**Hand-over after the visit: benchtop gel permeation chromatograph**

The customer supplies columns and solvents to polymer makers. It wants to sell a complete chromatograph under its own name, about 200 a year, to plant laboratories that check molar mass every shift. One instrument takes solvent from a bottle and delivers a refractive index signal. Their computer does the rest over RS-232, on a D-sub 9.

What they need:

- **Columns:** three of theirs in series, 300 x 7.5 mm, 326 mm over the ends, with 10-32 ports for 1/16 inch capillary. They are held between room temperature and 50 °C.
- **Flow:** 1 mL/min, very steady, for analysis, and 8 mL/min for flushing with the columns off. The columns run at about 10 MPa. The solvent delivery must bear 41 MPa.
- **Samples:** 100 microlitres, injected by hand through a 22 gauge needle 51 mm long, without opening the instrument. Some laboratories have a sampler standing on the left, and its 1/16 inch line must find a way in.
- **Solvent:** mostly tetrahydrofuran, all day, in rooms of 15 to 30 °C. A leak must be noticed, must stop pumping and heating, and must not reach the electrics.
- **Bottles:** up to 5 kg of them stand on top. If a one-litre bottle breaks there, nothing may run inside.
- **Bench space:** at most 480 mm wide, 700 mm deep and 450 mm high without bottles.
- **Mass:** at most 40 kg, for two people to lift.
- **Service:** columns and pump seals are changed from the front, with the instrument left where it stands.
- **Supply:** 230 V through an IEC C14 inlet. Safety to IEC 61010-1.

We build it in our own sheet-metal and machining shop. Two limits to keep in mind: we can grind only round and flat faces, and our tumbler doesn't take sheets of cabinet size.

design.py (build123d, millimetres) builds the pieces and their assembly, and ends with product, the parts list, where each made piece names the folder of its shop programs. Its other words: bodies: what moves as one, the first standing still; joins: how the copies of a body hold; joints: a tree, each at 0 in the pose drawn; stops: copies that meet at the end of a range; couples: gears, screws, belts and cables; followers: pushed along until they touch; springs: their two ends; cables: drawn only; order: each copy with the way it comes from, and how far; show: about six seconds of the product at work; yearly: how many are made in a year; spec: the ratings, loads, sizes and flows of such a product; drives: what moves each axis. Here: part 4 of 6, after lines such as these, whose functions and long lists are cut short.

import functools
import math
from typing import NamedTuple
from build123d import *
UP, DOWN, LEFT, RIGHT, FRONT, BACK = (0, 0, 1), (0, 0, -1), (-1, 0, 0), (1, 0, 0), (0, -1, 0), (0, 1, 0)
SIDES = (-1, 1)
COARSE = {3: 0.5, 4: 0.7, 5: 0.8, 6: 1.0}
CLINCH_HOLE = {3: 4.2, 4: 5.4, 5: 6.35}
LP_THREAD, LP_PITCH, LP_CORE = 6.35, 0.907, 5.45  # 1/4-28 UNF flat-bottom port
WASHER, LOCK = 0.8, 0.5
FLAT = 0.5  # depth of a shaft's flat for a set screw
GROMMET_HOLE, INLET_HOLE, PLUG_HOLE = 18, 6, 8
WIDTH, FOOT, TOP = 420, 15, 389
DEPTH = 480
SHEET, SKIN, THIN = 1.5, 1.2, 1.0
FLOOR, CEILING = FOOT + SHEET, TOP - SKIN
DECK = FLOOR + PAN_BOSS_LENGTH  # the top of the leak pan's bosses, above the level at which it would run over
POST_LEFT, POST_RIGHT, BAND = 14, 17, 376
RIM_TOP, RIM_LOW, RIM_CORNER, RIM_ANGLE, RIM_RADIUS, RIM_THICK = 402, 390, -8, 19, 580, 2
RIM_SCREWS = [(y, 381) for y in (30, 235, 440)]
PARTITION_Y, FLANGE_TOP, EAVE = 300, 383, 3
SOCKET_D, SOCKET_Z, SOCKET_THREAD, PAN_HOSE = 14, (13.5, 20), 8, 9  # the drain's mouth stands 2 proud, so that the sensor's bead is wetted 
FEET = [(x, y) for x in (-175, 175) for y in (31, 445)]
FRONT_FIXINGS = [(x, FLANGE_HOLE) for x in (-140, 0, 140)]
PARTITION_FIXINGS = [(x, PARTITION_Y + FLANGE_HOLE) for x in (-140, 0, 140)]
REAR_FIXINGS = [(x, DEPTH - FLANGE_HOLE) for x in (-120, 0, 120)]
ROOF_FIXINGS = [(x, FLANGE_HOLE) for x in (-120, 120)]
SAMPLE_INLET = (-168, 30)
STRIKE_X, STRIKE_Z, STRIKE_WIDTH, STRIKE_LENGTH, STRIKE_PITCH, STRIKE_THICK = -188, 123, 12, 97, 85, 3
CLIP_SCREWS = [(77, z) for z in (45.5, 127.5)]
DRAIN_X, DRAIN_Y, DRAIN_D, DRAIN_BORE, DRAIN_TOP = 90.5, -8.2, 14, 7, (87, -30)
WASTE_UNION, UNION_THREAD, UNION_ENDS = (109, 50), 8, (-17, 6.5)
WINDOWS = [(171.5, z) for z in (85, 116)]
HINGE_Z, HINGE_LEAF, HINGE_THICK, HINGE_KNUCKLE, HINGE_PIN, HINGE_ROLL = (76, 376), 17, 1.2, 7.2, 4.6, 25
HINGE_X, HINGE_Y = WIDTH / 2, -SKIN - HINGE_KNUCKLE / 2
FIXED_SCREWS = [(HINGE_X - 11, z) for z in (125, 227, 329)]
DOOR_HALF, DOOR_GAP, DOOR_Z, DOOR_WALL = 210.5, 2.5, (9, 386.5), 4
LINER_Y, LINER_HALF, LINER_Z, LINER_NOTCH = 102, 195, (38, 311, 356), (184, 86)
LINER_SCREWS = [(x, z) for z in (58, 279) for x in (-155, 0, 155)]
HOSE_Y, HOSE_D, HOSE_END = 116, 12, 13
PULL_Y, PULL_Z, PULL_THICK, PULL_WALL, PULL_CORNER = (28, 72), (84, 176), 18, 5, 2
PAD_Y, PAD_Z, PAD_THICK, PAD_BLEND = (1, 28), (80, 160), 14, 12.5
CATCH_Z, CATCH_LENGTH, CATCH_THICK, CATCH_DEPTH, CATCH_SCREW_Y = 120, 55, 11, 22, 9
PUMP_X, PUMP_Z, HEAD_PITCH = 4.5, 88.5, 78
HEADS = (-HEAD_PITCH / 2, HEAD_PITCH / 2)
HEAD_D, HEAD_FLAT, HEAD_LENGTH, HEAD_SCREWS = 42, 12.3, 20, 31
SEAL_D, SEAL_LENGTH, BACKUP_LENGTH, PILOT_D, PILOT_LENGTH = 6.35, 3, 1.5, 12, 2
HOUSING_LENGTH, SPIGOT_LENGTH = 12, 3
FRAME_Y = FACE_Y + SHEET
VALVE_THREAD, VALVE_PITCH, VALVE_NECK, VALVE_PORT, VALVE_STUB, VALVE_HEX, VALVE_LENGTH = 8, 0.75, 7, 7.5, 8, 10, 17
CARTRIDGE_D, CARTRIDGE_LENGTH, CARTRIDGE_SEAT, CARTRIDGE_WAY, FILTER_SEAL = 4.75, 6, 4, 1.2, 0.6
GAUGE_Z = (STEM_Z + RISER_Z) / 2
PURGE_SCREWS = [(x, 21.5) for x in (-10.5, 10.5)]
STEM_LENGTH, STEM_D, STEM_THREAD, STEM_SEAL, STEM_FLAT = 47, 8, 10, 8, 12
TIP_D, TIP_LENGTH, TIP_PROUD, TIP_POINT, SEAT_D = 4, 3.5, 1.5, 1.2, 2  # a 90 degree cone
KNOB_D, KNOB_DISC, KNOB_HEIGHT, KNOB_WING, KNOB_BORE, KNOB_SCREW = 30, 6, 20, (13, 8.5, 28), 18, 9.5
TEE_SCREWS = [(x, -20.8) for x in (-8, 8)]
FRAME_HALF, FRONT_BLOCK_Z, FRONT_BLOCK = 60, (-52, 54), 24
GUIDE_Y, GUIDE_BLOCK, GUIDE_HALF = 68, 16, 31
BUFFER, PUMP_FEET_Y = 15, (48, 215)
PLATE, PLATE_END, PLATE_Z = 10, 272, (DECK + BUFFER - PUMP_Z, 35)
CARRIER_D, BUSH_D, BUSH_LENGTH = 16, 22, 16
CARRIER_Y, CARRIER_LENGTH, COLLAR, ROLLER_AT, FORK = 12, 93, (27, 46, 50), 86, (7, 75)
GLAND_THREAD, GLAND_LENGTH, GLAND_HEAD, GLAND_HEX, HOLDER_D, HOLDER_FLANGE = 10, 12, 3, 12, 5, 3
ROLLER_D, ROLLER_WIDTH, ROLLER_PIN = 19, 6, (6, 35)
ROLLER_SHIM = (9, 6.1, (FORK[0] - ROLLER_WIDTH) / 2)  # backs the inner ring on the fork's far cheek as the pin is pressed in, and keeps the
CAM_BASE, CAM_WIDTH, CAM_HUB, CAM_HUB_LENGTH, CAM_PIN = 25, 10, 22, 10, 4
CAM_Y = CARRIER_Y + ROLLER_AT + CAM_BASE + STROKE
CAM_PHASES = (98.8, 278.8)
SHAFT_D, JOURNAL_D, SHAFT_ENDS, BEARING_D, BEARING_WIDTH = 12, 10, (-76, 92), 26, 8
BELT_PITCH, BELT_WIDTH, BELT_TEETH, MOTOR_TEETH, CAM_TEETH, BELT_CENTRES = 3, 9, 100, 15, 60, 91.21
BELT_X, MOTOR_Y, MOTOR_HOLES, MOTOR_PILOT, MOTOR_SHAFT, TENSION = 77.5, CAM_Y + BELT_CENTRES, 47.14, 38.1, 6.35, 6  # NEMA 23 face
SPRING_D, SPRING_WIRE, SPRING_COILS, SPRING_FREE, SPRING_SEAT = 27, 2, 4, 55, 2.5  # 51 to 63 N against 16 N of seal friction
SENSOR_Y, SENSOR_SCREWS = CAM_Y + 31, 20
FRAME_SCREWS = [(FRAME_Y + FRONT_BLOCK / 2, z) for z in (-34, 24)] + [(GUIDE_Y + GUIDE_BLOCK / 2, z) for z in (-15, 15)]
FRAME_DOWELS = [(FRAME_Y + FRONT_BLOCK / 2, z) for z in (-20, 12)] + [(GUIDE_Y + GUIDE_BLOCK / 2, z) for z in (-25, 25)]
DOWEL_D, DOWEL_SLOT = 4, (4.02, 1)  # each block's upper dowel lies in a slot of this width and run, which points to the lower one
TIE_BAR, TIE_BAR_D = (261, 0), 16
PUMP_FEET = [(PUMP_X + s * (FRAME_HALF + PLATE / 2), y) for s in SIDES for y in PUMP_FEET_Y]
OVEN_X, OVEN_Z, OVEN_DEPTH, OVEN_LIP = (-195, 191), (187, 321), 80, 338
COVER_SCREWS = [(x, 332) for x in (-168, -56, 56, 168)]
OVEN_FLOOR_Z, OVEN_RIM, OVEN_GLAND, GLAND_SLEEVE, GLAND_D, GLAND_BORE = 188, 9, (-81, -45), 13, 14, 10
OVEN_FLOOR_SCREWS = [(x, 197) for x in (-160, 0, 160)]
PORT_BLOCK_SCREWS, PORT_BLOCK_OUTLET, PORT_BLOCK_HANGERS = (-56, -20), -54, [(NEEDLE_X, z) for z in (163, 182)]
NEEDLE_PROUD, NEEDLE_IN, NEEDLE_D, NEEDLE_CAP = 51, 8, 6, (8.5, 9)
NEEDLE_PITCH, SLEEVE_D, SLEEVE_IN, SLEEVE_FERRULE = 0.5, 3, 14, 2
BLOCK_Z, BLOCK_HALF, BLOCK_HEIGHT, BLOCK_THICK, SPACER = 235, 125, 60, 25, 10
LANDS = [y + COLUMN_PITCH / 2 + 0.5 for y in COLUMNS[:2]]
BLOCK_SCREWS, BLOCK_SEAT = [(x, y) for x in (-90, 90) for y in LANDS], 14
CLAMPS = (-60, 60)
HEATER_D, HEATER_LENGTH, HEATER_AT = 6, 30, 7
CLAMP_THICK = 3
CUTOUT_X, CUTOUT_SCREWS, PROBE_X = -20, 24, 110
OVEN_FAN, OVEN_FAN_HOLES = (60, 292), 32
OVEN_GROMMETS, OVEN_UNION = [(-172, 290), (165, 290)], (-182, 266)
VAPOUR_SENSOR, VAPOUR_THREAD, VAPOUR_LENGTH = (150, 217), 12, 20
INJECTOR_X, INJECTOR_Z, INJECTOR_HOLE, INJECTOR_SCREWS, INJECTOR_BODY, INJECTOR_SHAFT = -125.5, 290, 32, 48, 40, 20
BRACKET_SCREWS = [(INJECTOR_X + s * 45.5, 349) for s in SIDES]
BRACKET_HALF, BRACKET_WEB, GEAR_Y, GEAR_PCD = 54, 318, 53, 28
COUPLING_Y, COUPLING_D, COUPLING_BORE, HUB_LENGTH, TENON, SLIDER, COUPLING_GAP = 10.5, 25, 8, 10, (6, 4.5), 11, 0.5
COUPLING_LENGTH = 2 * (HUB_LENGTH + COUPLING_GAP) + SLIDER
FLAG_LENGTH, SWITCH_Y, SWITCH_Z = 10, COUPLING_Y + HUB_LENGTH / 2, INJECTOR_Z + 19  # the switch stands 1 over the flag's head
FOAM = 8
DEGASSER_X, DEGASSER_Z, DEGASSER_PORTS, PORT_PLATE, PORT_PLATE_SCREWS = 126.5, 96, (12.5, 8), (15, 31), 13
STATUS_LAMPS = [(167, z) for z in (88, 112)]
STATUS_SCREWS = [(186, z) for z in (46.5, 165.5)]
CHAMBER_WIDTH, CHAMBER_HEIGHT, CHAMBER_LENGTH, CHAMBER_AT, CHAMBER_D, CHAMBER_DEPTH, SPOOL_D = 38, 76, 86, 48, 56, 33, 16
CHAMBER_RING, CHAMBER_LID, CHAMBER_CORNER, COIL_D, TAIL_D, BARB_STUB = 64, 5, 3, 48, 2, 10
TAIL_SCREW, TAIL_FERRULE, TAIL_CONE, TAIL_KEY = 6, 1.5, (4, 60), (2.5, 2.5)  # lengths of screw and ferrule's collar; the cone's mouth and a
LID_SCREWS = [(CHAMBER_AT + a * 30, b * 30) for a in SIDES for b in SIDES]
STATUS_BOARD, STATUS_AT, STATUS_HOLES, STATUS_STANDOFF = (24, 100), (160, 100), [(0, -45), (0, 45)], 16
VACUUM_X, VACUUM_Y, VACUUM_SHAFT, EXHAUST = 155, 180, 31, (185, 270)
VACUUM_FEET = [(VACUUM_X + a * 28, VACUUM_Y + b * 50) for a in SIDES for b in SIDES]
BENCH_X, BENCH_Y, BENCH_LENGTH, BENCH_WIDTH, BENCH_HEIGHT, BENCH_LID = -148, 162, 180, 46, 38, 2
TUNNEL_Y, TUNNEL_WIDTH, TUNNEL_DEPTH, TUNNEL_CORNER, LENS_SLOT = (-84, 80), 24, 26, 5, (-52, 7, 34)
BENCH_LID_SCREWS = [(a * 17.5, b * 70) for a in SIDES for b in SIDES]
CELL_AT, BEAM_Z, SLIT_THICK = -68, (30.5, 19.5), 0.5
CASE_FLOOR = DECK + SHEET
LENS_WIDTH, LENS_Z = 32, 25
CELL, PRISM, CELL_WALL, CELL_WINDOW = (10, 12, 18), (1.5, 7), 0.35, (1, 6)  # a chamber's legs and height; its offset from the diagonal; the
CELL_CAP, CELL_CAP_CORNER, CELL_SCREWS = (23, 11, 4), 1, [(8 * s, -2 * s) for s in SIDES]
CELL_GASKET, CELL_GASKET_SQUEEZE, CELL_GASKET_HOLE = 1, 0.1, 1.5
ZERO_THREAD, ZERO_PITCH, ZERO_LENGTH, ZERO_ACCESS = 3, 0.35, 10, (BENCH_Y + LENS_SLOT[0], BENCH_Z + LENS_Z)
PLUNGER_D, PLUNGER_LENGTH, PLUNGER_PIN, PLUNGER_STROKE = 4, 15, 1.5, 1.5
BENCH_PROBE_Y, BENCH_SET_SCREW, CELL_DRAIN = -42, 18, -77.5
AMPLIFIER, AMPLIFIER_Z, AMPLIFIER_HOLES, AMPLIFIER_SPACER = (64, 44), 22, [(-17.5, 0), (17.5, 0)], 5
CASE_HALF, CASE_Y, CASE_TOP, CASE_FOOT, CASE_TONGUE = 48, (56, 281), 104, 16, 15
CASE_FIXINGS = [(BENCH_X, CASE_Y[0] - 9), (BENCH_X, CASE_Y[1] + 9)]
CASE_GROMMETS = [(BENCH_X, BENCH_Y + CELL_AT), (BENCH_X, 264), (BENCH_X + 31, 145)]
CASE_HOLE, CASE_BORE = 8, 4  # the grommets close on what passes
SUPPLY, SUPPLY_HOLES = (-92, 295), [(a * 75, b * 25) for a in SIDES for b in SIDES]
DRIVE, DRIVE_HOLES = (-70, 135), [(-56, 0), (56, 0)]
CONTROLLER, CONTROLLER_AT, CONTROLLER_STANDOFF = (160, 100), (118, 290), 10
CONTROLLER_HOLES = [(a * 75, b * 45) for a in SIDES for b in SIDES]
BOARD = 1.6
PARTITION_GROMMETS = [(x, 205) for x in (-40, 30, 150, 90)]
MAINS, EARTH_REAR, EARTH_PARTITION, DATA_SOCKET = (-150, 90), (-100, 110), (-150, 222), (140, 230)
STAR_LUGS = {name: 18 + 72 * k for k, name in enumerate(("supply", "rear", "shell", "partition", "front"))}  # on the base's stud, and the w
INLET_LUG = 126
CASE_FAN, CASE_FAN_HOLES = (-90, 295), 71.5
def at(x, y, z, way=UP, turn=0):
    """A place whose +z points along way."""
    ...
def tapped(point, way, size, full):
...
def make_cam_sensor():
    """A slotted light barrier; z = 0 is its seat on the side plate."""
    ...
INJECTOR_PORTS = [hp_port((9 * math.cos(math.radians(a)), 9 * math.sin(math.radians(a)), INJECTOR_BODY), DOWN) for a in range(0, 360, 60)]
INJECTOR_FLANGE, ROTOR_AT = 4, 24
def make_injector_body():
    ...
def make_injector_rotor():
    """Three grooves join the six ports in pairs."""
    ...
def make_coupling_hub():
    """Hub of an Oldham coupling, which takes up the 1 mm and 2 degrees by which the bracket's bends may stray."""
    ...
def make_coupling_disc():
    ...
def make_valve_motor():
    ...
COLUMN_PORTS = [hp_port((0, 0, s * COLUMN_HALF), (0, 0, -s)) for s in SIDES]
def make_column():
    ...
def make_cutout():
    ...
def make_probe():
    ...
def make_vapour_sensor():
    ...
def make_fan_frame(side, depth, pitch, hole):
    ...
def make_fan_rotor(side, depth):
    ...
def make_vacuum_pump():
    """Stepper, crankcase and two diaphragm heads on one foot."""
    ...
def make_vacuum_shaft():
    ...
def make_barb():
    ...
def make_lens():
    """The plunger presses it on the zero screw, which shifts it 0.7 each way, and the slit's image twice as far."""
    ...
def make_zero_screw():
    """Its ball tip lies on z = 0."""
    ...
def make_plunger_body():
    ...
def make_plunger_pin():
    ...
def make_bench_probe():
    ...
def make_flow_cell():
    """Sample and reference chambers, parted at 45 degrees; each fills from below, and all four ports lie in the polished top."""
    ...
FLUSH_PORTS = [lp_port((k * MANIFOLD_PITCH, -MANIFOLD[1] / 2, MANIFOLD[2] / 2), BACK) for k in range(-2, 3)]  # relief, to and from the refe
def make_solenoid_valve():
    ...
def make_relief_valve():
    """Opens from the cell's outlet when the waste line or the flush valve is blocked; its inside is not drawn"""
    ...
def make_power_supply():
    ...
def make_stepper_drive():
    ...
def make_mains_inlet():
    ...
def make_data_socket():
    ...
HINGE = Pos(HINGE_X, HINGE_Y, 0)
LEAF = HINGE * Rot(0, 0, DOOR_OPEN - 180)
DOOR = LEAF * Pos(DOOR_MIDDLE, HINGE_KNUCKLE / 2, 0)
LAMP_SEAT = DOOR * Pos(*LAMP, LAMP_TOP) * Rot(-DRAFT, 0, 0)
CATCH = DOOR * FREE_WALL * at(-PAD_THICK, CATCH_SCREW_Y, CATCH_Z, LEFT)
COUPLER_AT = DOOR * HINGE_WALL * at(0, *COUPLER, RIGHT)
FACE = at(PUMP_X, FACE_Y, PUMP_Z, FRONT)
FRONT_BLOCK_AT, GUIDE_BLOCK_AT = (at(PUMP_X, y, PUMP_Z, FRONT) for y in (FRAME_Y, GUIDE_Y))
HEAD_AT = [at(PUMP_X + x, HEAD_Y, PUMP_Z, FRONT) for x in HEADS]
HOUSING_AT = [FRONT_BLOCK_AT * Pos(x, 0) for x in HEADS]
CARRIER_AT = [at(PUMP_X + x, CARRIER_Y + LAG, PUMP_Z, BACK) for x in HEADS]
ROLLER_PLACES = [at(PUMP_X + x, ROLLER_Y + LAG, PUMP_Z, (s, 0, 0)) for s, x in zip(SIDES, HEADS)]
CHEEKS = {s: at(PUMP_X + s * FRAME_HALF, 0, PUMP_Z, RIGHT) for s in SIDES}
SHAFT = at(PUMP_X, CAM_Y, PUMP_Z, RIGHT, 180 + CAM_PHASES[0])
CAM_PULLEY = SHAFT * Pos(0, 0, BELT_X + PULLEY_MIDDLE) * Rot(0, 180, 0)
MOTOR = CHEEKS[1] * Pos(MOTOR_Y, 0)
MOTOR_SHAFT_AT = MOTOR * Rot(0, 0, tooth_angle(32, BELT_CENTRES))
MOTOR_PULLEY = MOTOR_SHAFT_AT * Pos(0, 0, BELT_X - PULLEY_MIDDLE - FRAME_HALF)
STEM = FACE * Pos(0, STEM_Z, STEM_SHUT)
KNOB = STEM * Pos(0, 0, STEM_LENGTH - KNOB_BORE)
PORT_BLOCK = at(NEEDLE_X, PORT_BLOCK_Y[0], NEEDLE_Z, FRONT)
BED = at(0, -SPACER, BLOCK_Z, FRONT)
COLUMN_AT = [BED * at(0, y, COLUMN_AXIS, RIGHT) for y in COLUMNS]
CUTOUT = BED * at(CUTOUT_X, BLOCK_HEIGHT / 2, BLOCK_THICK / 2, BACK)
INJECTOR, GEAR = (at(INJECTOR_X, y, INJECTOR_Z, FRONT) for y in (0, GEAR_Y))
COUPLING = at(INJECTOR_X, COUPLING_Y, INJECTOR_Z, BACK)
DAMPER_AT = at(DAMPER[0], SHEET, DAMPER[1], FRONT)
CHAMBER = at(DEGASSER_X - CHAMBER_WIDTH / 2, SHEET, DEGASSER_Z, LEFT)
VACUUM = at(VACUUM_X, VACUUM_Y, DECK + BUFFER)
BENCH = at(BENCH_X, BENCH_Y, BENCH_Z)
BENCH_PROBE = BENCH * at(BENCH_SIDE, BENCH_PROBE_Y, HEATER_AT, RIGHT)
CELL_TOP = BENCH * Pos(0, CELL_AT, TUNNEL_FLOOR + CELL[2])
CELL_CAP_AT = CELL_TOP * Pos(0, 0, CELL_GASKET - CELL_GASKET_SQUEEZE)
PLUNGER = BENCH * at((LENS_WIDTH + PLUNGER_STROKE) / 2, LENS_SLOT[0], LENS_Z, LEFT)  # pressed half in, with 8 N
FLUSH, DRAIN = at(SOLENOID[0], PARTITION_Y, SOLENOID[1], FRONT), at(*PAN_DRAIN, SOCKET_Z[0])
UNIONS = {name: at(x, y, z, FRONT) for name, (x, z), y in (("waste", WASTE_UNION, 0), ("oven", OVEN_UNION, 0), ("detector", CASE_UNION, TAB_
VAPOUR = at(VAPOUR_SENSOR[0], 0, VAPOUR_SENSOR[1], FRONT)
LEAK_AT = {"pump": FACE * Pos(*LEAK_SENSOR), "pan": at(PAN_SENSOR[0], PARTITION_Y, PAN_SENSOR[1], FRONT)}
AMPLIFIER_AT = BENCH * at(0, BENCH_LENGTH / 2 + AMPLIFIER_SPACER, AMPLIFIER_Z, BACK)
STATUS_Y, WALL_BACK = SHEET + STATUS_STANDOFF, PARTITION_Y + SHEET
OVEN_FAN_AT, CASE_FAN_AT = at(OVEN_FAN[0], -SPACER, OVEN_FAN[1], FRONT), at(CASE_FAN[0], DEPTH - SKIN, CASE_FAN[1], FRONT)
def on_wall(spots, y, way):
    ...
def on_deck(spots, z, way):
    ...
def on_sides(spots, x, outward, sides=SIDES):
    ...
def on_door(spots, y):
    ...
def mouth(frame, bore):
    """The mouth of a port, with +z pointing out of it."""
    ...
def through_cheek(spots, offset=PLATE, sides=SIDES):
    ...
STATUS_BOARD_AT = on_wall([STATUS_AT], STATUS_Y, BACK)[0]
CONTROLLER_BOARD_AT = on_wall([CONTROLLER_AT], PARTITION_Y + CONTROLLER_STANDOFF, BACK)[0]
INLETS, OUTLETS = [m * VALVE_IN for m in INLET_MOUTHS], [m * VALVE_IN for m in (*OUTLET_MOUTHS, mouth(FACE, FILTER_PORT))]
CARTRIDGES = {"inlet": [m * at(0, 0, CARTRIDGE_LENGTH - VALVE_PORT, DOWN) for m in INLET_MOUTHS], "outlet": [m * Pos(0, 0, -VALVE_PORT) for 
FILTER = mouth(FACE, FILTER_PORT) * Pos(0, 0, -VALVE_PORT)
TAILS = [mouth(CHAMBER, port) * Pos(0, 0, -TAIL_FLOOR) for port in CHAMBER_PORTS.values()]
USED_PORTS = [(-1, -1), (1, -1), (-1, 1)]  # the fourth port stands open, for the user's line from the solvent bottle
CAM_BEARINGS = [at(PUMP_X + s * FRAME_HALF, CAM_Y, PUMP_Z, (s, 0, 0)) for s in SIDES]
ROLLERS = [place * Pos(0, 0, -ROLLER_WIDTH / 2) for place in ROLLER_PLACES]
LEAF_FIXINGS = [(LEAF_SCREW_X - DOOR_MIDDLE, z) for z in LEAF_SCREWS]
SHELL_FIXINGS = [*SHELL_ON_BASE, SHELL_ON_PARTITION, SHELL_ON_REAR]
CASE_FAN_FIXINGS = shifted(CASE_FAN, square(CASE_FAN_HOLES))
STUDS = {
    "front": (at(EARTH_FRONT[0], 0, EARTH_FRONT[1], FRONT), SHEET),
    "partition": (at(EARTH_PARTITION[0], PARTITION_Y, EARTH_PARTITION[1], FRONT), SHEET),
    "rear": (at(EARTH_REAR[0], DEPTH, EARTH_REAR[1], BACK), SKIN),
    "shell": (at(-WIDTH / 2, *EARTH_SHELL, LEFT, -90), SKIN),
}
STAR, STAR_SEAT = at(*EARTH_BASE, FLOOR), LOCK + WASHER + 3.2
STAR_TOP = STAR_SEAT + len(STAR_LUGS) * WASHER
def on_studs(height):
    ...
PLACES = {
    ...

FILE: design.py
    "Button screw M4x8": {
        "panel": on_deck(FRONT_FIXINGS, FOOT, DOWN),
        "partition": on_deck(PARTITION_FIXINGS, FOOT, DOWN),
        "rear": on_deck(REAR_FIXINGS, FOOT, DOWN),
        "case": on_deck(CASE_FIXINGS, CASE_FLOOR + SHEET, UP),
        "shell": on_sides(SHELL_FIXINGS, WIDTH / 2, 1) + on_deck(ROOF_FIXINGS, TOP, UP),
        "bracket": on_wall(BRACKET_SCREWS, 0, FRONT),
        "degasser": on_wall(STATUS_SCREWS, 0, FRONT),
        **{f"{name} earth": [seat] for name, (seat, _) in STUDS.items()},
        "strike": on_wall(STRIKE_FIXINGS, -STRIKE_THICK, FRONT),
        "clips": on_wall(CLIP_SCREWS, -2 * CLIP_THICK, FRONT),
        "oven floor": on_wall(OVEN_FLOOR_SCREWS, -THIN, FRONT),
        "port block": on_deck(PORT_BLOCK_FIXINGS, OVEN_FLOOR_TOP, UP),
        "injector": on_wall(INJECTOR_FIXINGS, -INJECTOR_FLANGE, FRONT),
        "cover": on_wall(COVER_SCREWS, -THIN - WASHER, FRONT),
        "drive": on_wall(shifted(DRIVE, DRIVE_HOLES), WALL_BACK + 3, BACK),
        "port block back": on_wall(PORT_BLOCK_HANGERS, SHEET, BACK),
        "disc": [SHAFT * at(0, 0, SHAFT_ENDS[0] - THIN - WASHER - LOCK, DOWN)],
        "liner": on_door(LINER_SCREWS, LINER_Y - WASHER),
        "damper": on_wall(DAMPER_FIXINGS, 0, FRONT),
    },
    "Button screw M4x16": {"star": [STAR * at(0, 0, -SHEET, DOWN)]},
    "Button screw M5x10": {"feet": on_deck(FEET, FOOT - FOOT_SEAT, DOWN)},
    "Pan screw M3x8": {
        "rim": on_sides(RIM_SCREWS, WIDTH / 2 + RIM_THICK, 1),
        "sensor": [CHEEKS[-1] * at(y, z, -PLATE - 3, DOWN) for y, z in SENSOR_FIXINGS],
        "gear": [GEAR * Pos(x, y, SHEET) for x, y in GEAR_FIXINGS],
        "cutout": [CUTOUT * Pos(s * CUTOUT_SCREWS / 2, 0, 1) for s in SIDES],
        "bench": [BENCH * Pos(x, y, BENCH_HEIGHT + BENCH_LID) for x, y in BENCH_LID_SCREWS],
        "degasser": on_wall(STATUS_FIXINGS, STATUS_Y + BOARD, BACK),
        "controller": [CONTROLLER_BOARD_AT * Pos(x, y, BOARD) for x, y in CONTROLLER_HOLES],
        "solenoid": on_wall(SOLENOID_FIXINGS, WALL_BACK, BACK),
        "mains": on_wall(MAINS_FIXINGS, DEPTH + 3, BACK),
        "probe": [BENCH_PROBE * Pos(0, 0, WASHER)],
    },
    "Jack post": {"data": on_wall(DATA_FIXINGS, DEPTH, BACK)},
    "Pan screw M3x12": {
        "ports": on_wall(PORT_PLATE_FIXINGS, -SHEET, FRONT),
        "amplifier": [AMPLIFIER_AT * Pos(x, y, BOARD) for x, y in AMPLIFIER_HOLES],
        "stop": [mouth(FACE, STOP_THREAD)],
    },
    "Pan screw M3x20": {name: [place * Pos(0, 0, LEAK_BODY)] for name, place in LEAK_AT.items()},
    "Pan screw M3x25": {"fan": on_wall(OVEN_FAN_FIXINGS, -SPACER - 10, FRONT)},
    "Pan screw M3x30": {"cell": [CELL_CAP_AT * Pos(x, y, CELL_CAP[2]) for x, y in CELL_SCREWS]},  # drawn down in turn to 0.3 N m, and again once the gasket has set
    "Pan screw M4x8": {"cabinet": on_wall(FIXED_SCREWS, -SKIN - HINGE_THICK, FRONT), "door": on_door(LEAF_FIXINGS, -HINGE_THICK)},
    "Cap screw M3x35": {"tee": [FRONT_BLOCK_AT * at(x, y, -FRONT_BLOCK, DOWN) for x, y in TEE_SCREWS]},
    "Cap screw M4x16": {
        "clamps": [BED * Pos(x, y, CLAMP_SEAT + CLAMP_THICK) for x, y in CLAMP_SCREWS],
        "chamber": [CHAMBER * Pos(x, y, CHAMBER_LID) for x, y in LID_SCREWS],
    },
    "Cap screw M4x20": {"bench": on_deck(BENCH_FIXINGS, DECK, DOWN), **{name: on_deck(feet, FOOT, DOWN) for name, feet in (("pump", PUMP_FEET), ("vacuum", VACUUM_FEET), ("detector", DETECTOR_FEET))}},
    "Cap screw M4x22": {"motor": [CHEEKS[1] * at(y, z, -MOTOR_FLANGE, DOWN) for y, z in MOTOR_FIXINGS]},
    "Cap screw M4x30": {"bed": [BED * Pos(x, y, BLOCK_SEAT) for x, y in BLOCK_SCREWS]},
    "Cap screw M4x35": {
        "heads": [head * Pos(x, y, HEAD_LENGTH - 4.4) for head in HEAD_AT for x, y in HEAD_BOLTS],
        "purge": [FRONT_BLOCK_AT * at(x, y, -FRONT_BLOCK, DOWN) for x, y in PURGE_SCREWS],
        "fan": on_wall(CASE_FAN_FIXINGS, DEPTH + WASHER, BACK),
    },
    "Cap screw M5x20": {"left": through_cheek([*FRAME_SCREWS, TIE_BAR], sides=[-1]), "right": through_cheek([*FRAME_SCREWS, TIE_BAR], sides=[1])},
    "Set screw M3x4": {"heaters": [BED * at(x, 0, 0, DOWN) for x in HEATER_SCREWS], "bench": [BENCH * at(BENCH_SET_SCREW, 0, 0, DOWN)]},
    "Set screw M3x6": {"motor": [MOTOR_PULLEY * at(0, MOTOR_SHAFT / 2 - FLAT + 6, PULLEY_HUB / 2, BACK)]},
    "Set screw M4x6": {name: [COUPLING * at(COUPLING_BORE / 2 - FLAT + 6, 0, z, RIGHT)] for name, z in (("valve", HUB_LENGTH / 2), ("motor", COUPLING_LENGTH - HUB_LENGTH / 2))},
    "Coupling hub": {"valve": [COUPLING], "motor": [COUPLING * at(0, 0, COUPLING_LENGTH, DOWN, 90)]},
    "Set screw M4x10": {"knob": [KNOB * at(0, FLAT - STEM_D / 2 - 10, KNOB_SCREW, FRONT)]},
    "Set screw M5x10": {"cam": [CAM_PULLEY * at(0, JOURNAL_D / 2 - FLAT + 10, PULLEY_HUB / 2, BACK)]},
    "Washer M4": {
        "cover": on_wall(COVER_SCREWS, -THIN, FRONT),
        "fan": on_wall(CASE_FAN_FIXINGS, DEPTH, BACK),
        "motor": [CHEEKS[1] * Pos(y, z, PLATE) for y, z in MOTOR_FIXINGS],
        "liner": on_door(LINER_SCREWS, LINER_Y),
        "disc": [SHAFT * at(0, 0, SHAFT_ENDS[0] - THIN, DOWN)],
    },
    "Lock washer": {**on_studs(0), "disc": [SHAFT * at(0, 0, SHAFT_ENDS[0] - THIN - WASHER, DOWN)], "star": [STAR], "lugs": [STAR * Pos(0, 0, STAR_TOP)]},
    "Nut M3": {"mains": on_wall(MAINS_FIXINGS, DEPTH - SKIN, FRONT)},
    "Nut M4": {**on_studs(LOCK + WASHER), "star": [STAR * Pos(0, 0, LOCK + WASHER)], "lugs": [STAR * Pos(0, 0, STAR_TOP + LOCK)]},
    "Lock nut M4": {"motor": [CHEEKS[1] * Pos(y, z, PLATE + WASHER) for y, z in MOTOR_FIXINGS], "fan": on_wall(CASE_FAN_FIXINGS, DEPTH - SKIN - 25, FRONT)},
    "Switch nut": {"upper": [at(INJECTOR_X, SWITCH_Y, BRACKET_WEB + SHEET)], "lower": [at(INJECTOR_X, SWITCH_Y, BRACKET_WEB, DOWN)]},
    "Earth terminal": {
        **on_studs(LOCK), "inlet earth": [STAR * at(0, 0, LOCK, UP, INLET_LUG)],
        **{f"star {name} earth": [STAR * at(0, 0, STAR_SEAT + k * WASHER, UP, turn)] for k, (name, turn) in enumerate(STAR_LUGS.items())},
    },
    "Spacer": {"bed": on_wall(OVEN_BLOCK_FIXINGS, 0, FRONT), "fan": on_wall(OVEN_FAN_FIXINGS, 0, FRONT), "bench": on_deck(BENCH_FIXINGS, CASE_FLOOR, UP)},
    "Board spacer": {"all": [AMPLIFIER_AT * at(x, y, 0, DOWN) for x, y in AMPLIFIER_HOLES]},
    "Foot": {"all": on_deck(FEET, FOOT, UP)},
    "Buffer": {"pump": on_deck(PUMP_FEET, DECK, UP), "vacuum": on_deck(VACUUM_FEET, DECK, UP)},
    "Grommet": {"panel": on_wall(WINDOWS + OVEN_GROMMETS, 0, FRONT), "partition": on_wall(PARTITION_GROMMETS, PARTITION_Y, FRONT)},
    "Case grommet": {"all": on_deck(CASE_GROMMETS, CASE_TOP, UP)},
    "Pan boss": {"all": on_deck([*DECK_FIXINGS, EXHAUST], FLOOR, UP)},
    "Line union": {name: [UNIONS[name]] for name in ("oven", "detector")},
    "Union nut": {name: [place * at(0, 0, -SHEET, DOWN)] for name, place in UNIONS.items()},
    "Filter seal": {"all": [FILTER, FILTER * Pos(0, 0, CARTRIDGE_LENGTH - FILTER_SEAL)]},
    "Tail ferrule": {"all": TAILS},
    "Tail screw": {"all": [place * Pos(0, 0, TAIL_FERRULE) for place in TAILS]},
    "Hose clip": {"all": on_wall(CLIP_SCREWS, 0, FRONT)},
    "Leak sensor": {name: [place] for name, place in LEAK_AT.items()},
    "Pump head": {"all": HEAD_AT},
    "Seal housing": {"all": HOUSING_AT},
    "Seal retainer": {"all": [housing * at(0, 0, -SPIGOT_LENGTH, DOWN) for housing in HOUSING_AT]},
    "Backup ring": {"all": [head * Pos(0, 0, PILOT_LENGTH) for head in HEAD_AT]},
    "Piston seal": {"main": [head * Pos(0, 0, SEAL_END - SEAL_LENGTH) for head in HEAD_AT], "rear": [h * Pos(0, 0, 0.5 - SPIGOT_LENGTH) for h in HOUSING_AT]},
    "Inlet housing": {"all": INLETS},
    "Outlet housing": {"heads": OUTLETS[:2], "filter": OUTLETS[2:]},
    "Valve cartridge": CARTRIDGES,
    "Valve ball": CARTRIDGES,

    "Compression nut": {
        "heads": [mouth(place, OUTLET_PORT) for place in OUTLETS[:2]],
        "purge": [*[mouth(FACE, port) for port in PURGE_PORTS], mouth(OUTLETS[2], OUTLET_PORT)],
        "needle": [mouth(PORT_BLOCK, SAMPLE_PORT)],
        "injector": [mouth(INJECTOR, port) for port in INJECTOR_PORTS],
        "columns": [mouth(column, port) for column in COLUMN_AT for port in COLUMN_PORTS],
        "waste": [mouth(UNIONS["waste"], UNION_PORTS[0])],
        **{name: [mouth(UNIONS[name], port) for port in UNION_PORTS] for name in ("oven", "detector")},
        "damper": [mouth(DAMPER_AT, port) for port in DAMPER_PORTS],
    },
    "Tube nut": {
        "heads": [mouth(place, INLET_PORT) for place in INLETS],
        "tee": [mouth(FACE, port) for port in TEE_PORTS[1:]],
        "flush": [mouth(FLUSH, port) for port in FLUSH_PORTS[1:]],
    },
    "Needle ferrule": {"block": [PORT_BLOCK * at(0, 0, -NEEDLE_IN, DOWN)], "cap": [PORT_BLOCK * Pos(0, 0, NEEDLE_END)]},
    "Degasser nut": {"all": [mouth(CHAMBER, CHAMBER_PORTS[k]) for k in USED_PORTS]},
    "Vacuum barb": {"all": [mouth(CHAMBER, port) for port in VACUUM_PORTS]},
    "Bush": {"front": [FRONT_BLOCK_AT * Pos(x, 0, -FRONT_BLOCK - SPRING_SEAT) for x in HEADS], "guide": [GUIDE_BLOCK_AT * Pos(x, 0, -GUIDE_BLOCK) for x in HEADS]},
    "Dowel": {"all": through_cheek(FRAME_DOWELS, -6)},
    **{piece: {"all": CARRIER_AT} for piece in ("Carrier", "Piston gland", "Piston rod", "Piston base")},
    "Return spring": {"all": [at(PUMP_X + x, FRAME_Y + FRONT_BLOCK, PUMP_Z, BACK) for x in HEADS]},
    "Roller pin": {"all": [place * Pos(0, 0, -CARRIER_D / 2 + 0.7) for place in ROLLER_PLACES]},
    "Roller shim": {"all": [place * Pos(0, 0, -FORK[0] / 2) for place in ROLLER_PLACES]},
    "Roller inner ring": {"all": ROLLERS},
    "Roller outer ring": {"all": ROLLERS},
    "Bearing inner ring": {"all": CAM_BEARINGS},
    "Bearing outer ring": {"all": CAM_BEARINGS},
    "Cam": {"all": [at(PUMP_X + x - CAM_WIDTH / 2, CAM_Y, PUMP_Z, RIGHT, 180 + phase) for x, phase in zip(HEADS, CAM_PHASES)]},
    "Cam pin": {"all": [SHAFT * at(-10, 0, z, RIGHT) for z in CAM_PINS]},
    "Column": {"all": COLUMN_AT},
    "Column clamp": {"all": [BED * Pos(x, sum(LANDS) / 2, CLAMP_SEAT) for x in CLAMPS]},
    "Heater": {"all": [BED * at(s * (BLOCK_HALF - HEATER_LENGTH), 0, HEATER_AT, (s, 0, 0)) for s in SIDES]},
    "Status lamp": {"all": on_wall(STATUS_LAMPS, STATUS_Y, FRONT)},
    "Case side insulation": {"all": [at(BENCH_X + s * (CASE_HALF - SHEET), LINING_Y, LINING_Z, (-s, 0, 0)) for s in SIDES]},
}


def places(piece):
    return [place for group in PLACES[piece].values() for place in group]


def copies(piece, shape):
    return [place * shape for place in places(piece)]


def names(piece, *groups):
    """The names of a piece's copies: all, or those of the given groups."""
    of = [group for group, spots in PLACES[piece].items() for _ in spots]
    return [f"{piece}-{k}" for k, group in enumerate(of, 1) if group in groups or not groups]


if __name__ == "__main__":
    assembly = Compound(children=[
        Location() * make_base(),  # Base-1
        PAN * make_leak_pan(),  # Leak pan-1
        *copies("Pan boss", make_pan_boss()),  # Pan boss
        DRAIN * make_drain_socket(),  # Drain socket-1
        DRAIN * make_drain_elbow(),  # Drain elbow-1
        at(*EXHAUST, DECK) * make_exhaust_bush(),  # Exhaust bush-1
        Location() * make_front_panel(),  # Front panel-1
        Location() * make_drip_tray(),  # Drip tray-1
        Location() * make_shell(),  # Shell-1
        Location() * make_top_rim(),  # Top rim-1
        Location() * make_bottle_tray(),  # Bottle tray-1
        at(-WIDTH / 2, *ZERO_ACCESS, LEFT) * make_hole_plug(),  # Hole plug-1
        Location() * make_partition(),  # Partition-1
        Location() * make_rear_panel(),  # Rear panel-1
        at(STRIKE_X, 0, STRIKE_Z, FRONT) * make_strike(),  # Strike-1
        at(HINGE_X - POST_RIGHT / 2 - 1, -SKIN, (HINGE_Z[0] - 0.5 + FLOOR) / 2, FRONT) * make_hinge_filler(),  # Hinge filler-1
        *copies("Foot", make_foot()),  # Foot
        *copies("Grommet", make_grommet(GROMMET_HOLE, 23, 14, SHEET)),  # Grommet
        at(*SAMPLE_INLET, TOP) * make_grommet(INLET_HOLE, 9.5, 3, SKIN),  # Top grommet-1
        *copies("Case grommet", make_grommet(CASE_HOLE, 12, CASE_BORE, SHEET)),  # Case grommet
        UNIONS["waste"] * make_union(1),  # Waste union-1
        *copies("Line union", make_union(0.25)),  # Line union
        *copies("Union nut", make_nut(UNION_THREAD, 13, 4)),  # Union nut
        at(DRAIN_X, DRAIN_Y, 0) * make_drain_hose(),  # Drain hose-1
        at(*DRAIN_TOP, OVEN_FLOOR_Z) * make_drain_spigot(),  # Drain spigot-1
        *copies("Hose clip", make_hose_clip()),  # Hose clip
        HINGE * make_hinge_fixed_leaf(),  # Hinge fixed leaf-1
        LEAF * make_hinge_moving_leaf(),  # Hinge moving leaf-1
        DOOR * make_door(),  # Door-1
        DOOR * at(0, LINER_Y + SHEET, 0, FRONT) * make_liner(),  # Liner-1
        DOOR * FREE_WALL * at(0, sum(PULL_Y) / 2, sum(PULL_Z) / 2, RIGHT) * make_door_pull(),  # Door pull-1
        DOOR * FREE_WALL * at(0, sum(PAD_Y) / 2, sum(PAD_Z) / 2, LEFT) * make_catch_pad(),  # Catch pad-1
        CATCH * make_catch_housing(),  # Catch housing-1
        CATCH * make_catch_magnet(),  # Catch magnet-1
        CATCH * Pos(0, 0, CATCH_THICK - CATCH_SINK) * make_pan_screw(2.9, 16),  # Catch screw-1
        LAMP_SEAT * make_lamp_holder(),  # Lamp holder-1
        LAMP_SEAT * Pos(0, 0, 0.8) * make_lamp_lens(),  # Lamp lens-1
        LAMP_SEAT * at(0, 0, -DOOR_WALL, DOWN) * make_nut(6, 10, 3.2),  # Lamp nut-1
        COUPLER_AT * make_lamp_socket(),  # Lamp socket-1
        COUPLER_AT * make_lamp_plug(),  # Lamp plug-1
        DOOR * Pos(PORT_X, HOSE_Y, 0) * make_door_hose(),  # Door hose-1
        FACE * make_face_plate(),  # Face plate-1
        *copies("Pump head", make_pump_head()),  # Pump head
        *copies("Seal housing", make_seal_housing()),  # Seal housing
        *copies("Seal retainer", make_seal_retainer()),  # Seal retainer
        *copies("Backup ring", make_backup_ring()),  # Backup ring
        *copies("Piston seal", make_piston_seal()),  # Piston seal
        *copies("Inlet housing", make_inlet_housing()),  # Inlet housing
        *copies("Outlet housing", make_outlet_housing()),  # Outlet housing
        *copies("Valve cartridge", make_valve_cartridge()),  # Valve cartridge
        *copies("Valve ball", make_valve_ball()),  # Valve ball
        FILTER * make_ring(CARTRIDGE_D, 1.5, CARTRIDGE_LENGTH - 2 * FILTER_SEAL, FILTER_SEAL),  # Outlet filter-1
        *copies("Filter seal", make_ring(CARTRIDGE_D, 1.5, FILTER_SEAL)),  # Filter seal
        DAMPER_AT * make_pulse_damper(),  # Pulse damper-1
        *copies("Compression nut", make_compression_nut()),  # Compression nut
        *copies("Tube nut", make_flangeless_nut(7.5, FLANGELESS_TOP, 1.6)),  # Tube nut
        mouth(FACE, TEE_PORTS[0]) * make_flangeless_nut(13, 14, 3.2),  # Inlet nut-1
        FACE * make_purge_block(),  # Purge block-1
        STEM * make_purge_stem(),  # Purge stem-1
        STEM * Pos(0, 0, -TIP_PROUD) * make_purge_tip(),  # Purge tip-1
        STEM * Pos(0, 0, sum(STEM_GROOVE[1:]) / 2) * make_o_ring(6, 1),  # Stem seal-1
        KNOB * make_purge_knob(),  # Purge knob-1
        FACE * Pos(0, GAUGE_Z) * make_pressure_transducer(),  # Pressure transducer-1
        FACE * Pos(0, GAUGE_Z, GAUGE_SHOULDER) * make_transducer_seal(),  # Transducer seal-1
        FACE * make_inlet_tee(),  # Inlet tee-1
        *copies("Leak sensor", make_leak_sensor()),  # Leak sensor
        FRONT_BLOCK_AT * make_front_block(),  # Front block-1
        GUIDE_BLOCK_AT * make_guide_block(),  # Guide block-1
        CHEEKS[-1] * make_left_plate(),  # Left plate-1
        CHEEKS[1] * make_right_plate(),  # Right plate-1
        CHEEKS[1] * Pos(*TIE_BAR, -FRAME_HALF) * make_tie_bar(),  # Tie bar-1
        *copies("Dowel", make_ring(DOWEL_D, 0, 16)),  # Dowel
        *copies("Bush", make_ring(BUSH_D, CARRIER_D, BUSH_LENGTH)),  # Bush
        *copies("Carrier", make_carrier()),  # Carrier
        *copies("Piston gland", make_piston_gland()),  # Piston gland
        *copies("Piston rod", make_piston_rod()),  # Piston rod
        *copies("Piston base", make_piston_base()),  # Piston base
        *copies("Return spring", make_return_spring()),  # Return spring
        *copies("Roller pin", make_ring(ROLLER_PIN[0], 0, ROLLER_PIN[1])),  # Roller pin
        *copies("Roller shim", make_ring(*ROLLER_SHIM)),  # Roller shim
        *copies("Roller inner ring", make_ring(10.2, ROLLER_PIN[0], ROLLER_WIDTH)),  # Roller inner ring
        *copies("Roller outer ring", make_ring(ROLLER_D, 10.3, ROLLER_WIDTH)),  # Roller outer ring
        SHAFT * make_camshaft(),  # Camshaft-1
        *copies("Cam", make_cam()),  # Cam
        *copies("Cam pin", make_ring(CAM_PIN, 2.4, 20)),  # Cam pin
        *copies("Bearing inner ring", make_ring(15.1, JOURNAL_D, BEARING_WIDTH)),  # Bearing inner ring
        *copies("Bearing outer ring", make_ring(BEARING_D, 15.2, BEARING_WIDTH)),  # Bearing outer ring
        CAM_PULLEY * make_pulley(CAM_TEETH, JOURNAL_D + 0.02, 33, 5, 360 + CAM_PHASES[0] - tooth_angle(82, 0)),  # Cam pulley-1
        at(PUMP_X + BELT_X, CAM_Y, PUMP_Z, RIGHT) * make_belt(),  # Belt-1
        MOTOR_PULLEY * make_pulley(MOTOR_TEETH, MOTOR_SHAFT + 0.02, 18, 3),  # Motor pulley-1
        MOTOR * make_pump_motor(),  # Pump motor-1
        MOTOR_SHAFT_AT * make_motor_shaft(MOTOR_SHAFT, 21, 18),  # Pump motor shaft-1
        SHAFT * Pos(0, 0, SHAFT_ENDS[0] - THIN) * make_encoder_disc(),  # Encoder disc-1
        CHEEKS[-1] * at(SENSOR_Y, 0, -PLATE, DOWN) * make_cam_sensor(),  # Cam sensor-1
        *copies("Buffer", make_buffer()),  # Buffer
        Location() * make_oven_cover(),  # Oven cover-1
        Location() * make_oven_floor(),  # Oven floor-1
        at(*OVEN_GLAND, OVEN_FLOOR_Z) * make_oven_collar(),  # Oven collar-1
        PORT_BLOCK * make_port_block(),  # Port block-1
        PORT_BLOCK * make_needle_port(),  # Needle port-1
        PORT_BLOCK * make_needle_cap(),  # Needle cap-1
        PORT_BLOCK * make_ring(SLEEVE_D, 0.7, SLEEVE_IN + SLEEVE_END, -SLEEVE_IN),  # Needle sleeve-1
        *copies("Needle ferrule", make_ring(5.4, SLEEVE_D, SLEEVE_FERRULE)),  # Needle ferrule
        PORT_BLOCK * Pos(0, 0, 1.6) * make_nut(NEEDLE_D, 10, 3),  # Needle nut-1
        PORT_BLOCK * make_ring(18, 6.4, 1.6),  # Needle washer-1
        BED * make_oven_block(),  # Oven block-1
        *copies("Column", make_column()),  # Column
        *copies("Column clamp", make_column_clamp()),  # Column clamp
        *copies("Heater", make_ring(HEATER_D - 0.02, 0, HEATER_LENGTH)),  # Heater
        CUTOUT * make_cutout(),  # Thermal cutout-1
        BED * at(PROBE_X, BLOCK_HEIGHT / 2, HEATER_AT, BACK) * make_probe(),  # Oven probe-1
        VAPOUR * make_vapour_sensor(),  # Vapour sensor-1
        VAPOUR * at(0, 0, -SHEET, DOWN) * make_nut(VAPOUR_THREAD, 18, 6),  # Vapour nut-1
        OVEN_FAN_AT * make_fan_frame(40, 10, OVEN_FAN_HOLES, 3.5),  # Oven fan frame-1
        OVEN_FAN_AT * make_fan_rotor(40, 10),  # Oven fan rotor-1
        at(sum(OVEN_X) / 2, THIN - OVEN_DEPTH, OVEN_Z[1] - 62, BACK) * make_cover_insulation(),  # Cover insulation-1
        at(0, 0, BLOCK_Z, FRONT) * make_block_insulation(),  # Block insulation-1
        INJECTOR * make_injector_body(),  # Injector body-1
        INJECTOR * make_injector_rotor(),  # Injector rotor-1
        Location() * make_valve_bracket(),  # Valve bracket-1
        *copies("Coupling hub", make_coupling_hub()),  # Coupling hub
        COUPLING * Pos(0, 0, HUB_LENGTH + COUPLING_GAP) * make_coupling_disc(),  # Coupling disc-1
        at(INJECTOR_X, SWITCH_Y, INJECTOR_Z + COUPLING_BORE / 2 + FLAG_LENGTH) * make_cap_screw(4, FLAG_LENGTH),  # Valve flag-1
        GEAR * make_valve_motor(),  # Valve motor-1
        GEAR * Rot(0, 0, -90) * make_motor_shaft(COUPLING_BORE, 20, 15),  # Valve motor shaft-1
        at(INJECTOR_X, SWITCH_Y, SWITCH_Z) * make_ring(8, 0, 30),  # Valve switch-1
        CHAMBER * make_vacuum_chamber(),  # Vacuum chamber-1
        CHAMBER * Pos(CHAMBER_AT, 0) * make_chamber_lid(),  # Chamber lid-1
        CHAMBER * Pos(CHAMBER_AT, 0, -CHAMBER_GROOVE[1] / 2) * make_o_ring(CHAMBER_RING - 2, 2),  # Chamber seal-1
        CHAMBER * Pos(CHAMBER_AT, 0, -CHAMBER_DEPTH) * make_ring(COIL_D, SPOOL_D + 0.2, CHAMBER_DEPTH - 0.2),  # Membrane coil-1
        *copies("Tail ferrule", make_tail_ferrule()),  # Tail ferrule
        *copies("Tail screw", make_tail_screw()),  # Tail screw
        *copies("Vacuum barb", make_barb()),  # Vacuum barb
        *copies("Degasser nut", make_flangeless_nut(7.5, 6, 3.2)),  # Degasser nut
        at(DEGASSER_X, 0, DEGASSER_Z, FRONT) * make_port_plate(),  # Port plate-1
        at(0, SHEET, 0, FRONT) * make_degasser_plate(),  # Degasser plate-1
        STATUS_BOARD_AT * make_degasser_board(),  # Degasser board-1
        *copies("Status lamp", make_led()),  # Status lamp
        VACUUM * make_vacuum_pump(),  # Vacuum pump-1
        VACUUM * at(0, 0, VACUUM_SHAFT, BACK) * make_vacuum_shaft(),  # Vacuum pump shaft-1
        BENCH * make_optical_bench(),  # Optical bench-1
        BENCH * Pos(0, 0, BENCH_HEIGHT) * make_bench_lid(),  # Bench lid-1
        BENCH * at(0, TUNNEL_Y[1], 0, FRONT) * make_slit_plate(),  # Slit plate-1
        BENCH * Pos(0, LENS_SLOT[0], TUNNEL_FLOOR) * make_lens(),  # Lens-1
        BENCH * at(-LENS_WIDTH / 2, LENS_SLOT[0], LENS_Z, LEFT) * make_zero_screw(),  # Zero screw-1
        PLUNGER * make_plunger_body(),  # Plunger body-1
        PLUNGER * Pos(0, 0, -PLUNGER_STROKE / 2) * make_plunger_pin(),  # Plunger pin-1
        BENCH * at(BENCH_SIDE - HEATER_LENGTH, 0, HEATER_AT, RIGHT) * make_ring(HEATER_D - 0.02, 0, HEATER_LENGTH),  # Bench heater-1
        BENCH_PROBE * make_bench_probe(),  # Bench probe-1
        BENCH * Pos(0, CELL_AT, TUNNEL_FLOOR) * make_flow_cell(),  # Flow cell-1
        BENCH * at(0, CELL_AT + CELL[1] / 2 + SLIT_THICK, TUNNEL_FLOOR, FRONT) * make_cell_mask(),  # Cell mask-1
        CELL_TOP * Pos(0, 0, -CELL_GASKET_SQUEEZE / 2) * make_cell_gasket(),  # Cell gasket-1
        CELL_CAP_AT * make_cell_cap(),  # Cell cap-1
        BENCH * at(0, TUNNEL_Y[0], TUNNEL_FLOOR + TUNNEL_DEPTH / 2, BACK) * plate(13, 22, 3),  # Mirror-1
        BENCH * at(0, BENCH_LENGTH / 2 + 1, BEAM_Z[0], FRONT) * make_led(AMPLIFIER_SPACER - 1),  # Detector lamp-1
        BENCH * at(0, BENCH_LENGTH / 2 + 1, BEAM_Z[1], FRONT) * make_led(AMPLIFIER_SPACER - 1),  # Photodiode-1
        AMPLIFIER_AT * make_amplifier_board(),  # Amplifier board-1
        Location() * make_detector_floor(),  # Detector floor-1
        at(BENCH_X, LINING_Y, CASE_FLOOR) * make_case_floor_insulation(),  # Case floor insulation-1

        Location() * make_detector_case(),  # Detector case-1
        at(BENCH_X, LINING_Y, CASE_TOP - SHEET - FOAM) * make_case_top_insulation(),  # Case top insulation-1
        *copies("Case side insulation", make_case_side_insulation()),  # Case side insulation
        at(BENCH_X, CASE_Y[1] - SHEET, LINING_Z, FRONT) * make_case_end_insulation(),  # Case end insulation-1
        at(sum(FRONT_LINING) / 2, CASE_Y[0] + SHEET, LINING_Z, BACK) * make_case_front_insulation(),  # Case front insulation-1
        FLUSH * make_solenoid_valve(),  # Flush valve-1
        mouth(FLUSH, FLUSH_PORTS[0]) * make_relief_valve(),  # Relief valve-1
        at(SUPPLY[0], WALL_BACK, SUPPLY[1], BACK) * make_power_supply(),  # Power supply-1
        at(DRIVE[0], WALL_BACK, DRIVE[1], BACK) * make_stepper_drive(),  # Stepper drive-1
        CONTROLLER_BOARD_AT * make_controller_board(),  # Controller board-1
        at(MAINS[0], DEPTH, MAINS[1], BACK) * make_mains_inlet(),  # Mains inlet-1
        at(DATA_SOCKET[0], DEPTH - SKIN, DATA_SOCKET[1], BACK) * make_data_socket(),  # Data socket-1
        CASE_FAN_AT * make_fan_frame(80, 25, CASE_FAN_HOLES, 4.3),  # Case fan frame-1
        CASE_FAN_AT * make_fan_rotor(80, 25),  # Case fan rotor-1
        *copies("Earth terminal", make_ring_terminal()),  # Earth terminal
        *copies("Spacer", make_ring(10, 4.3, SPACER)),  # Spacer
        *copies("Board spacer", make_ring(6, 3.2, AMPLIFIER_SPACER)),  # Board spacer
        *copies("Controller standoff", make_ring(CLINCH_HOLE[3], 3, CONTROLLER_STANDOFF)),  # Controller standoff
        *copies("Degasser standoff", make_ring(CLINCH_HOLE[3], 3, STATUS_STANDOFF)),  # Degasser standoff
        *copies("Insert", make_ring(5, 4, 6, -6)),  # Insert
        *copies("Clinch nut M3", make_clinch_nut(3)),  # Clinch nut M3
        *copies("Clinch nut M4", make_clinch_nut(4)),  # Clinch nut M4
        *copies("Clinch nut M5", make_clinch_nut(5)),  # Clinch nut M5
        *copies("Button screw M4x5", make_button_screw(4, 5)),  # Button screw M4x5
        *copies("Button screw M4x8", make_button_screw(4, 8)),  # Button screw M4x8
        *copies("Button screw M4x16", make_button_screw(4, 16)),  # Button screw M4x16
        *copies("Button screw M5x10", make_button_screw(5, 10)),  # Button screw M5x10
        *copies("Pan screw M3x8", make_pan_screw(3, 8)),  # Pan screw M3x8
        *copies("Pan screw M3x12", make_pan_screw(3, 12)),  # Pan screw M3x12
        *copies("Pan screw M3x20", make_pan_screw(3, 20)),  # Pan screw M3x20
        *copies("Pan screw M3x25", make_pan_screw(3, 25)),  # Pan screw M3x25
        *copies("Pan screw M3x30", make_pan_screw(3, 30)),  # Pan screw M3x30
        *copies("Pan screw M4x8", make_pan_screw(4, 8)),  # Pan screw M4x8
        *copies("Cap screw M3x35", make_cap_screw(3, 35)),  # Cap screw M3x35
        *copies("Cap screw M4x16", make_cap_screw(4, 16)),  # Cap screw M4x16
        *copies("Cap screw M4x20", make_cap_screw(4, 20)),  # Cap screw M4x20
        *copies("Cap screw M4x22", make_cap_screw(4, 22)),  # Cap screw M4x22
        *copies("Cap screw M4x30", make_cap_screw(4, 30)),  # Cap screw M4x30
        *copies("Cap screw M4x35", make_cap_screw(4, 35)),  # Cap screw M4x35
        *copies("Cap screw M5x20", make_cap_screw(5, 20)),  # Cap screw M5x20
        *copies("Set screw M3x4", make_set_screw(3, 4)),  # Set screw M3x4
        *copies("Set screw M3x6", make_set_screw(3, 6)),  # Set screw M3x6
        *copies("Set screw M4x6", make_set_screw(4, 6)),  # Set screw M4x6
        *copies("Set screw M4x10", make_set_screw(4, 10)),  # Set screw M4x10
        *copies("Set screw M5x10", make_set_screw(5, 10)),  # Set screw M5x10
        *copies("Washer M4", make_ring(9, 4.3, WASHER)),  # Washer M4
        *copies("Lock washer", make_ring(8, 4.3, LOCK)),  # Lock washer
        *copies("Nut M3", make_nut(3, 5.5, 2.4)),  # Nut M3
        *copies("Nut M4", make_nut(4, 7, 3.2)),  # Nut M4
        *copies("Lock nut M4", make_lock_nut()),  # Lock nut M4
        *copies("Jack post", make_jack_post()),  # Jack post
        *copies("Switch nut", make_nut(8, 13, 4)),  # Switch nut
    ])


# ---------------------------------------------------------------- Parts list


def xyz(place, x=0, y=0, z=0):
    return [round(v, 3) for v in (place * Pos(x, y, z)).position]


def female(*bores):
    return [{"male": False, "d": b.thread, "pitch": b.pitch, "from": list(b.at), "to": [p + b.full * w for p, w in zip(b.at, b.way)]} for b in bores if b.thread]


def male(d, pitch, z0, z1):
    return [{"male": True, "d": d, "pitch": pitch, "from": [0, 0, z0], "to": [0, 0, z1]}]


def unit(name, material, finish, grams, threads=(), **words):
    return {"bought": name, "material": material, "finish": finish, "grams": grams, **({"threads": threads} if threads else {}), **words}


STEEL, S304, S316, ALU, BLACK_POWDER, CREAM, BLACK = "steel DC01", "stainless steel 304", "stainless steel 316", "aluminium 6061-T6", "#0c0c10 paint", "#d6d2c6 plastic", "black plastic"
STAINLESS, BLACK_ANODISED, MILKY, TAN = "stainless steel", "black anodised", "#e6e9ee plastic", "#b08a58 plastic"

MADE = {
    **dict.fromkeys(["Base", "Shell", "Partition", "Rear panel"], (STEEL, BLACK_POWDER)),
    **dict.fromkeys(["Front panel", "Drip tray", "Oven cover", "Oven floor", "Liner", "Face plate", "Port plate", "Column clamp", "Encoder disc", "Slit plate"], (S304, STAINLESS)),
    **dict.fromkeys(["Pump head", "Seal housing", "Inlet housing", "Outlet housing", "Purge block", "Purge stem", "Port block", "Needle port", "Piston gland"], (S316, STAINLESS)),
    **dict.fromkeys(["Guide block", "Left plate", "Right plate", "Tie bar", "Oven block"], (ALU, "aluminium")),
    **dict.fromkeys(["Front block", "Optical bench"], (ALU, BLACK_ANODISED)),
    **dict.fromkeys(["Valve bracket", "Degasser plate"], (STEEL, "zinc steel")),
    "Door": ("ABS", "#d6d2c6 paint"),
    **dict.fromkeys(["Catch pad", "Hinge filler"], ("ABS", CREAM)),
    **dict.fromkeys(["Backup ring", "Purge tip", "Inlet tee"], ("PPS-GF40", "#e4dccb plastic")),  # as hard as PEEK, and as proof against solvents
    **dict.fromkeys(["Purge knob", "Seal retainer", "Vacuum chamber", "Chamber lid"], ("acetal (POM)", BLACK)),
    **dict.fromkeys(["Cam", "Camshaft", "Carrier"], ("alloy steel 42CrMo4", "blackened steel")),
    **dict.fromkeys(["Cover insulation", "Block insulation", "Case top insulation", "Case side insulation"], ("foam", "grey foam")),
    **dict.fromkeys(["Controller board", "Amplifier board", "Degasser board"], ("FR4", "green plastic")),
    "Strike": ("stainless steel 430", STAINLESS),
    "Door pull": ("ABS", BLACK),
    "Top rim": ("structural steel S355", BLACK_POWDER),
    "Return spring": ("spring steel", "steel"),
    "Detector case": ("aluminium 5052-H32", "aluminium"),
    "Bench lid": ("aluminium 5052-H32", BLACK_ANODISED),
    **dict.fromkeys(["Leak pan", "Bottle tray"], (S304, STAINLESS)),
    "Needle cap": (S316, STAINLESS),
    **dict.fromkeys(["Case end insulation", "Case front insulation", "Case floor insulation"], ("foam", "grey foam")),
    **dict.fromkeys(["Pan boss", "Drain socket", "Oven collar"], (S304, STAINLESS)),
    "Tail screw": (S316, STAINLESS),
    "Detector floor": ("aluminium 5052-H32", "aluminium"),
    "Cell mask": ("aluminium 5052-H32", BLACK_ANODISED),
    "Cell cap": (S316, STAINLESS),
    "Cell gasket": ("PTFE", MILKY),
}
VALVE_STUB_THREAD, FLANGELESS_NUT_THREAD = male(VALVE_THREAD, VALVE_PITCH, 0, VALVE_STUB - 2), male(LP_THREAD, LP_PITCH, -FLANGELESS_THREAD, 2)
MADE_THREADS = {
    "Pump head": female(*HEAD_BORES),
    "Inlet housing": VALVE_STUB_THREAD + female(INLET_PORT),
    "Outlet housing": VALVE_STUB_THREAD + female(OUTLET_PORT),
    "Purge block": female(*PURGE_BORES, *PURGE_PORTS, STOP_THREAD),
    "Purge stem": male(STEM_THREAD, 1, *STEM_SCREW),
    "Carrier": female(CARRIER_SOCKET),
    "Piston gland": male(GLAND_THREAD, 1, 2, GLAND_LENGTH),
    "Port block": female(*PORT_BLOCK_BORES, SAMPLE_PORT),
    "Needle port": [thread for ends in NEEDLE_THREADS for thread in male(NEEDLE_D, NEEDLE_PITCH, *ends)],
    "Needle cap": female(CAP_THREAD),
    "Optical bench": female(*BENCH_BORES),
    "Vacuum chamber": female(*CHAMBER_BORES),
    "Tail screw": male(LP_THREAD, LP_PITCH, 0, TAIL_SCREW),
    "Drain socket": female(SOCKET_BORE),
}
SCREW_STANDARDS = {"Cap screw": "ISO4762", "Button screw": "ISO7380", "Pan screw": "ISO7045", "Set screw": "ISO4026", "Nut": "ISO4032", "Lock nut": "ISO10511", "Washer": "ISO7089", "Clinch nut": "CLINCH"}
STANDARD = {
    **{piece: f"{SCREW_STANDARDS[kind]} {size}" for piece in PLACES for kind, _, size in [piece.rpartition(" ")] if kind in SCREW_STANDARDS},
    "Catch screw": "TAPPING 2.9x16",
    "Valve flag": f"ISO4762 M4x{FLAG_LENGTH}",  # plain steel, for the inductive switch, which reads its head at "load"
    **dict.fromkeys(["Switch nut", "Union nut"], "ISO4035 M8x1"),
    "Vapour nut": f"ISO4035 M{VAPOUR_THREAD}x1",
    "Needle nut": "ISO4035 M6x0.5",
    "Insert": "INSERT M4x6",
    "Controller standoff": f"STANDOFF M3x{CONTROLLER_STANDOFF}",
    "Degasser standoff": f"STANDOFF M3x{STATUS_STANDOFF}",
    "Dowel": f"ISO2338 {DOWEL_D}x16",
    "Roller pin": f"ISO2338 {ROLLER_PIN[0]}x{ROLLER_PIN[1]}",
    **dict.fromkeys(["Roller inner ring", "Roller outer ring"], "BEARING 626"),
    **dict.fromkeys(["Bearing inner ring", "Bearing outer ring"], "BEARING 6000"),
}
PIANO_HINGE, CATCH_UNIT = "stainless continuous hinge, 300 long, leaves drilled to order", "magnetic door catch with floating poles, 15 N"
PISTON_UNIT, CHECK_VALVE = "sapphire HPLC piston 1/8 inch in its steel base", "check valve cartridge with ruby ball, sapphire seat and PEEK end seals"
PUMP_MOTOR, VALVE_MOTOR = "stepper motor NEMA 23, 1.2 N m, 2.8 A", "stepper motor NEMA 17, 1.2 A, with planetary gearbox 14:1"
INJECTOR_UNIT, VACUUM_UNIT = "six-port two-position HPLC injection valve, 41 MPa", "two-stage PTFE diaphragm vacuum pump with stepper motor, 24 V 0.5 A"
OVEN_FAN_UNIT, CASE_FAN_UNIT, LAMP_UNIT = "fan 40 x 10 with brushless motor, 24 V 1 W", "fan 80 x 25 with brushless motor, 24 V 2 W", "blue indicator lamp with resistor for a 6 mm hole, 5 V 20 mA"
PLUNGER_UNIT, COUPLER_UNIT = "spring plunger M4 x 15, pin, slot, steel, 4 to 12 N", "keyed two-pole wire-to-wire connector, 2.5 mm pitch"
FILTER_UNIT = "stainless frit cartridge, 2 micron, with PEEK end seals"
UNION_THREADS = male(UNION_THREAD, 1, UNION_ENDS[0], 0) + female(*UNION_PORTS)
UNITS = {
    "Foot": unit("rubber foot 30 x 15 with a steel washer for M5", "rubber NBR", "black rubber", 10),
    "Buffer": unit("anti-vibration bobbin 15 x 15, M4 male and female", "rubber NR", "black rubber", 7, male(4, COARSE[4], BUFFER, BUFFER + 10) + female(tapped((0, 0, 0), UP, 4, 5))),
    "Grommet": unit("rubber grommet for an 18 mm hole in 1.5 mm sheet", "rubber EPDM", "black rubber", 1.5, flexible=True),
    "Case grommet": unit("rubber grommet for an 8 mm hole in 1.5 mm sheet, bore 4", "rubber EPDM", "black rubber", 0.5, flexible=True),
    "Exhaust bush": unit("flanged PTFE bush 5 x 6 x 16", "PTFE", MILKY, 0.4),
    "Drain elbow": unit("nylon hose elbow M8 x 1 taper, for hose of 6 mm bore", "PA6", MILKY, 1.4, male(SOCKET_THREAD, 1, 0, ELBOW_STUB)),
    "Hole plug": unit("hole plug 8 mm, flat head 11, panel 0.8 to 2.5", "PA6", BLACK, 0.33),
    "Top grommet": unit("rubber grommet for a 6 mm hole in 1.2 mm sheet", "rubber EPDM", "black rubber", 0.3, flexible=True),
    "Waste union": unit("stainless bulkhead union M8 x 1 with two 10-32 ports", S316, STAINLESS, 8.5, UNION_THREADS),
    "Line union": unit("stainless zero-dead-volume bulkhead union M8 x 1 with two 10-32 ports, bore 0.25", S316, STAINLESS, 8.5, UNION_THREADS),
    "Drain hose": unit("corrugated polyethylene drain hose 14 mm", "LDPE", MILKY, 9, tube=DRAIN_D),
    "Door hose": unit("corrugated nylon drain hose 12 mm", "PA6", MILKY, 9, tube=HOSE_D),
    "Drain spigot": unit("stainless weld-on drain spigot 9 mm", S316, STAINLESS, 3.5),
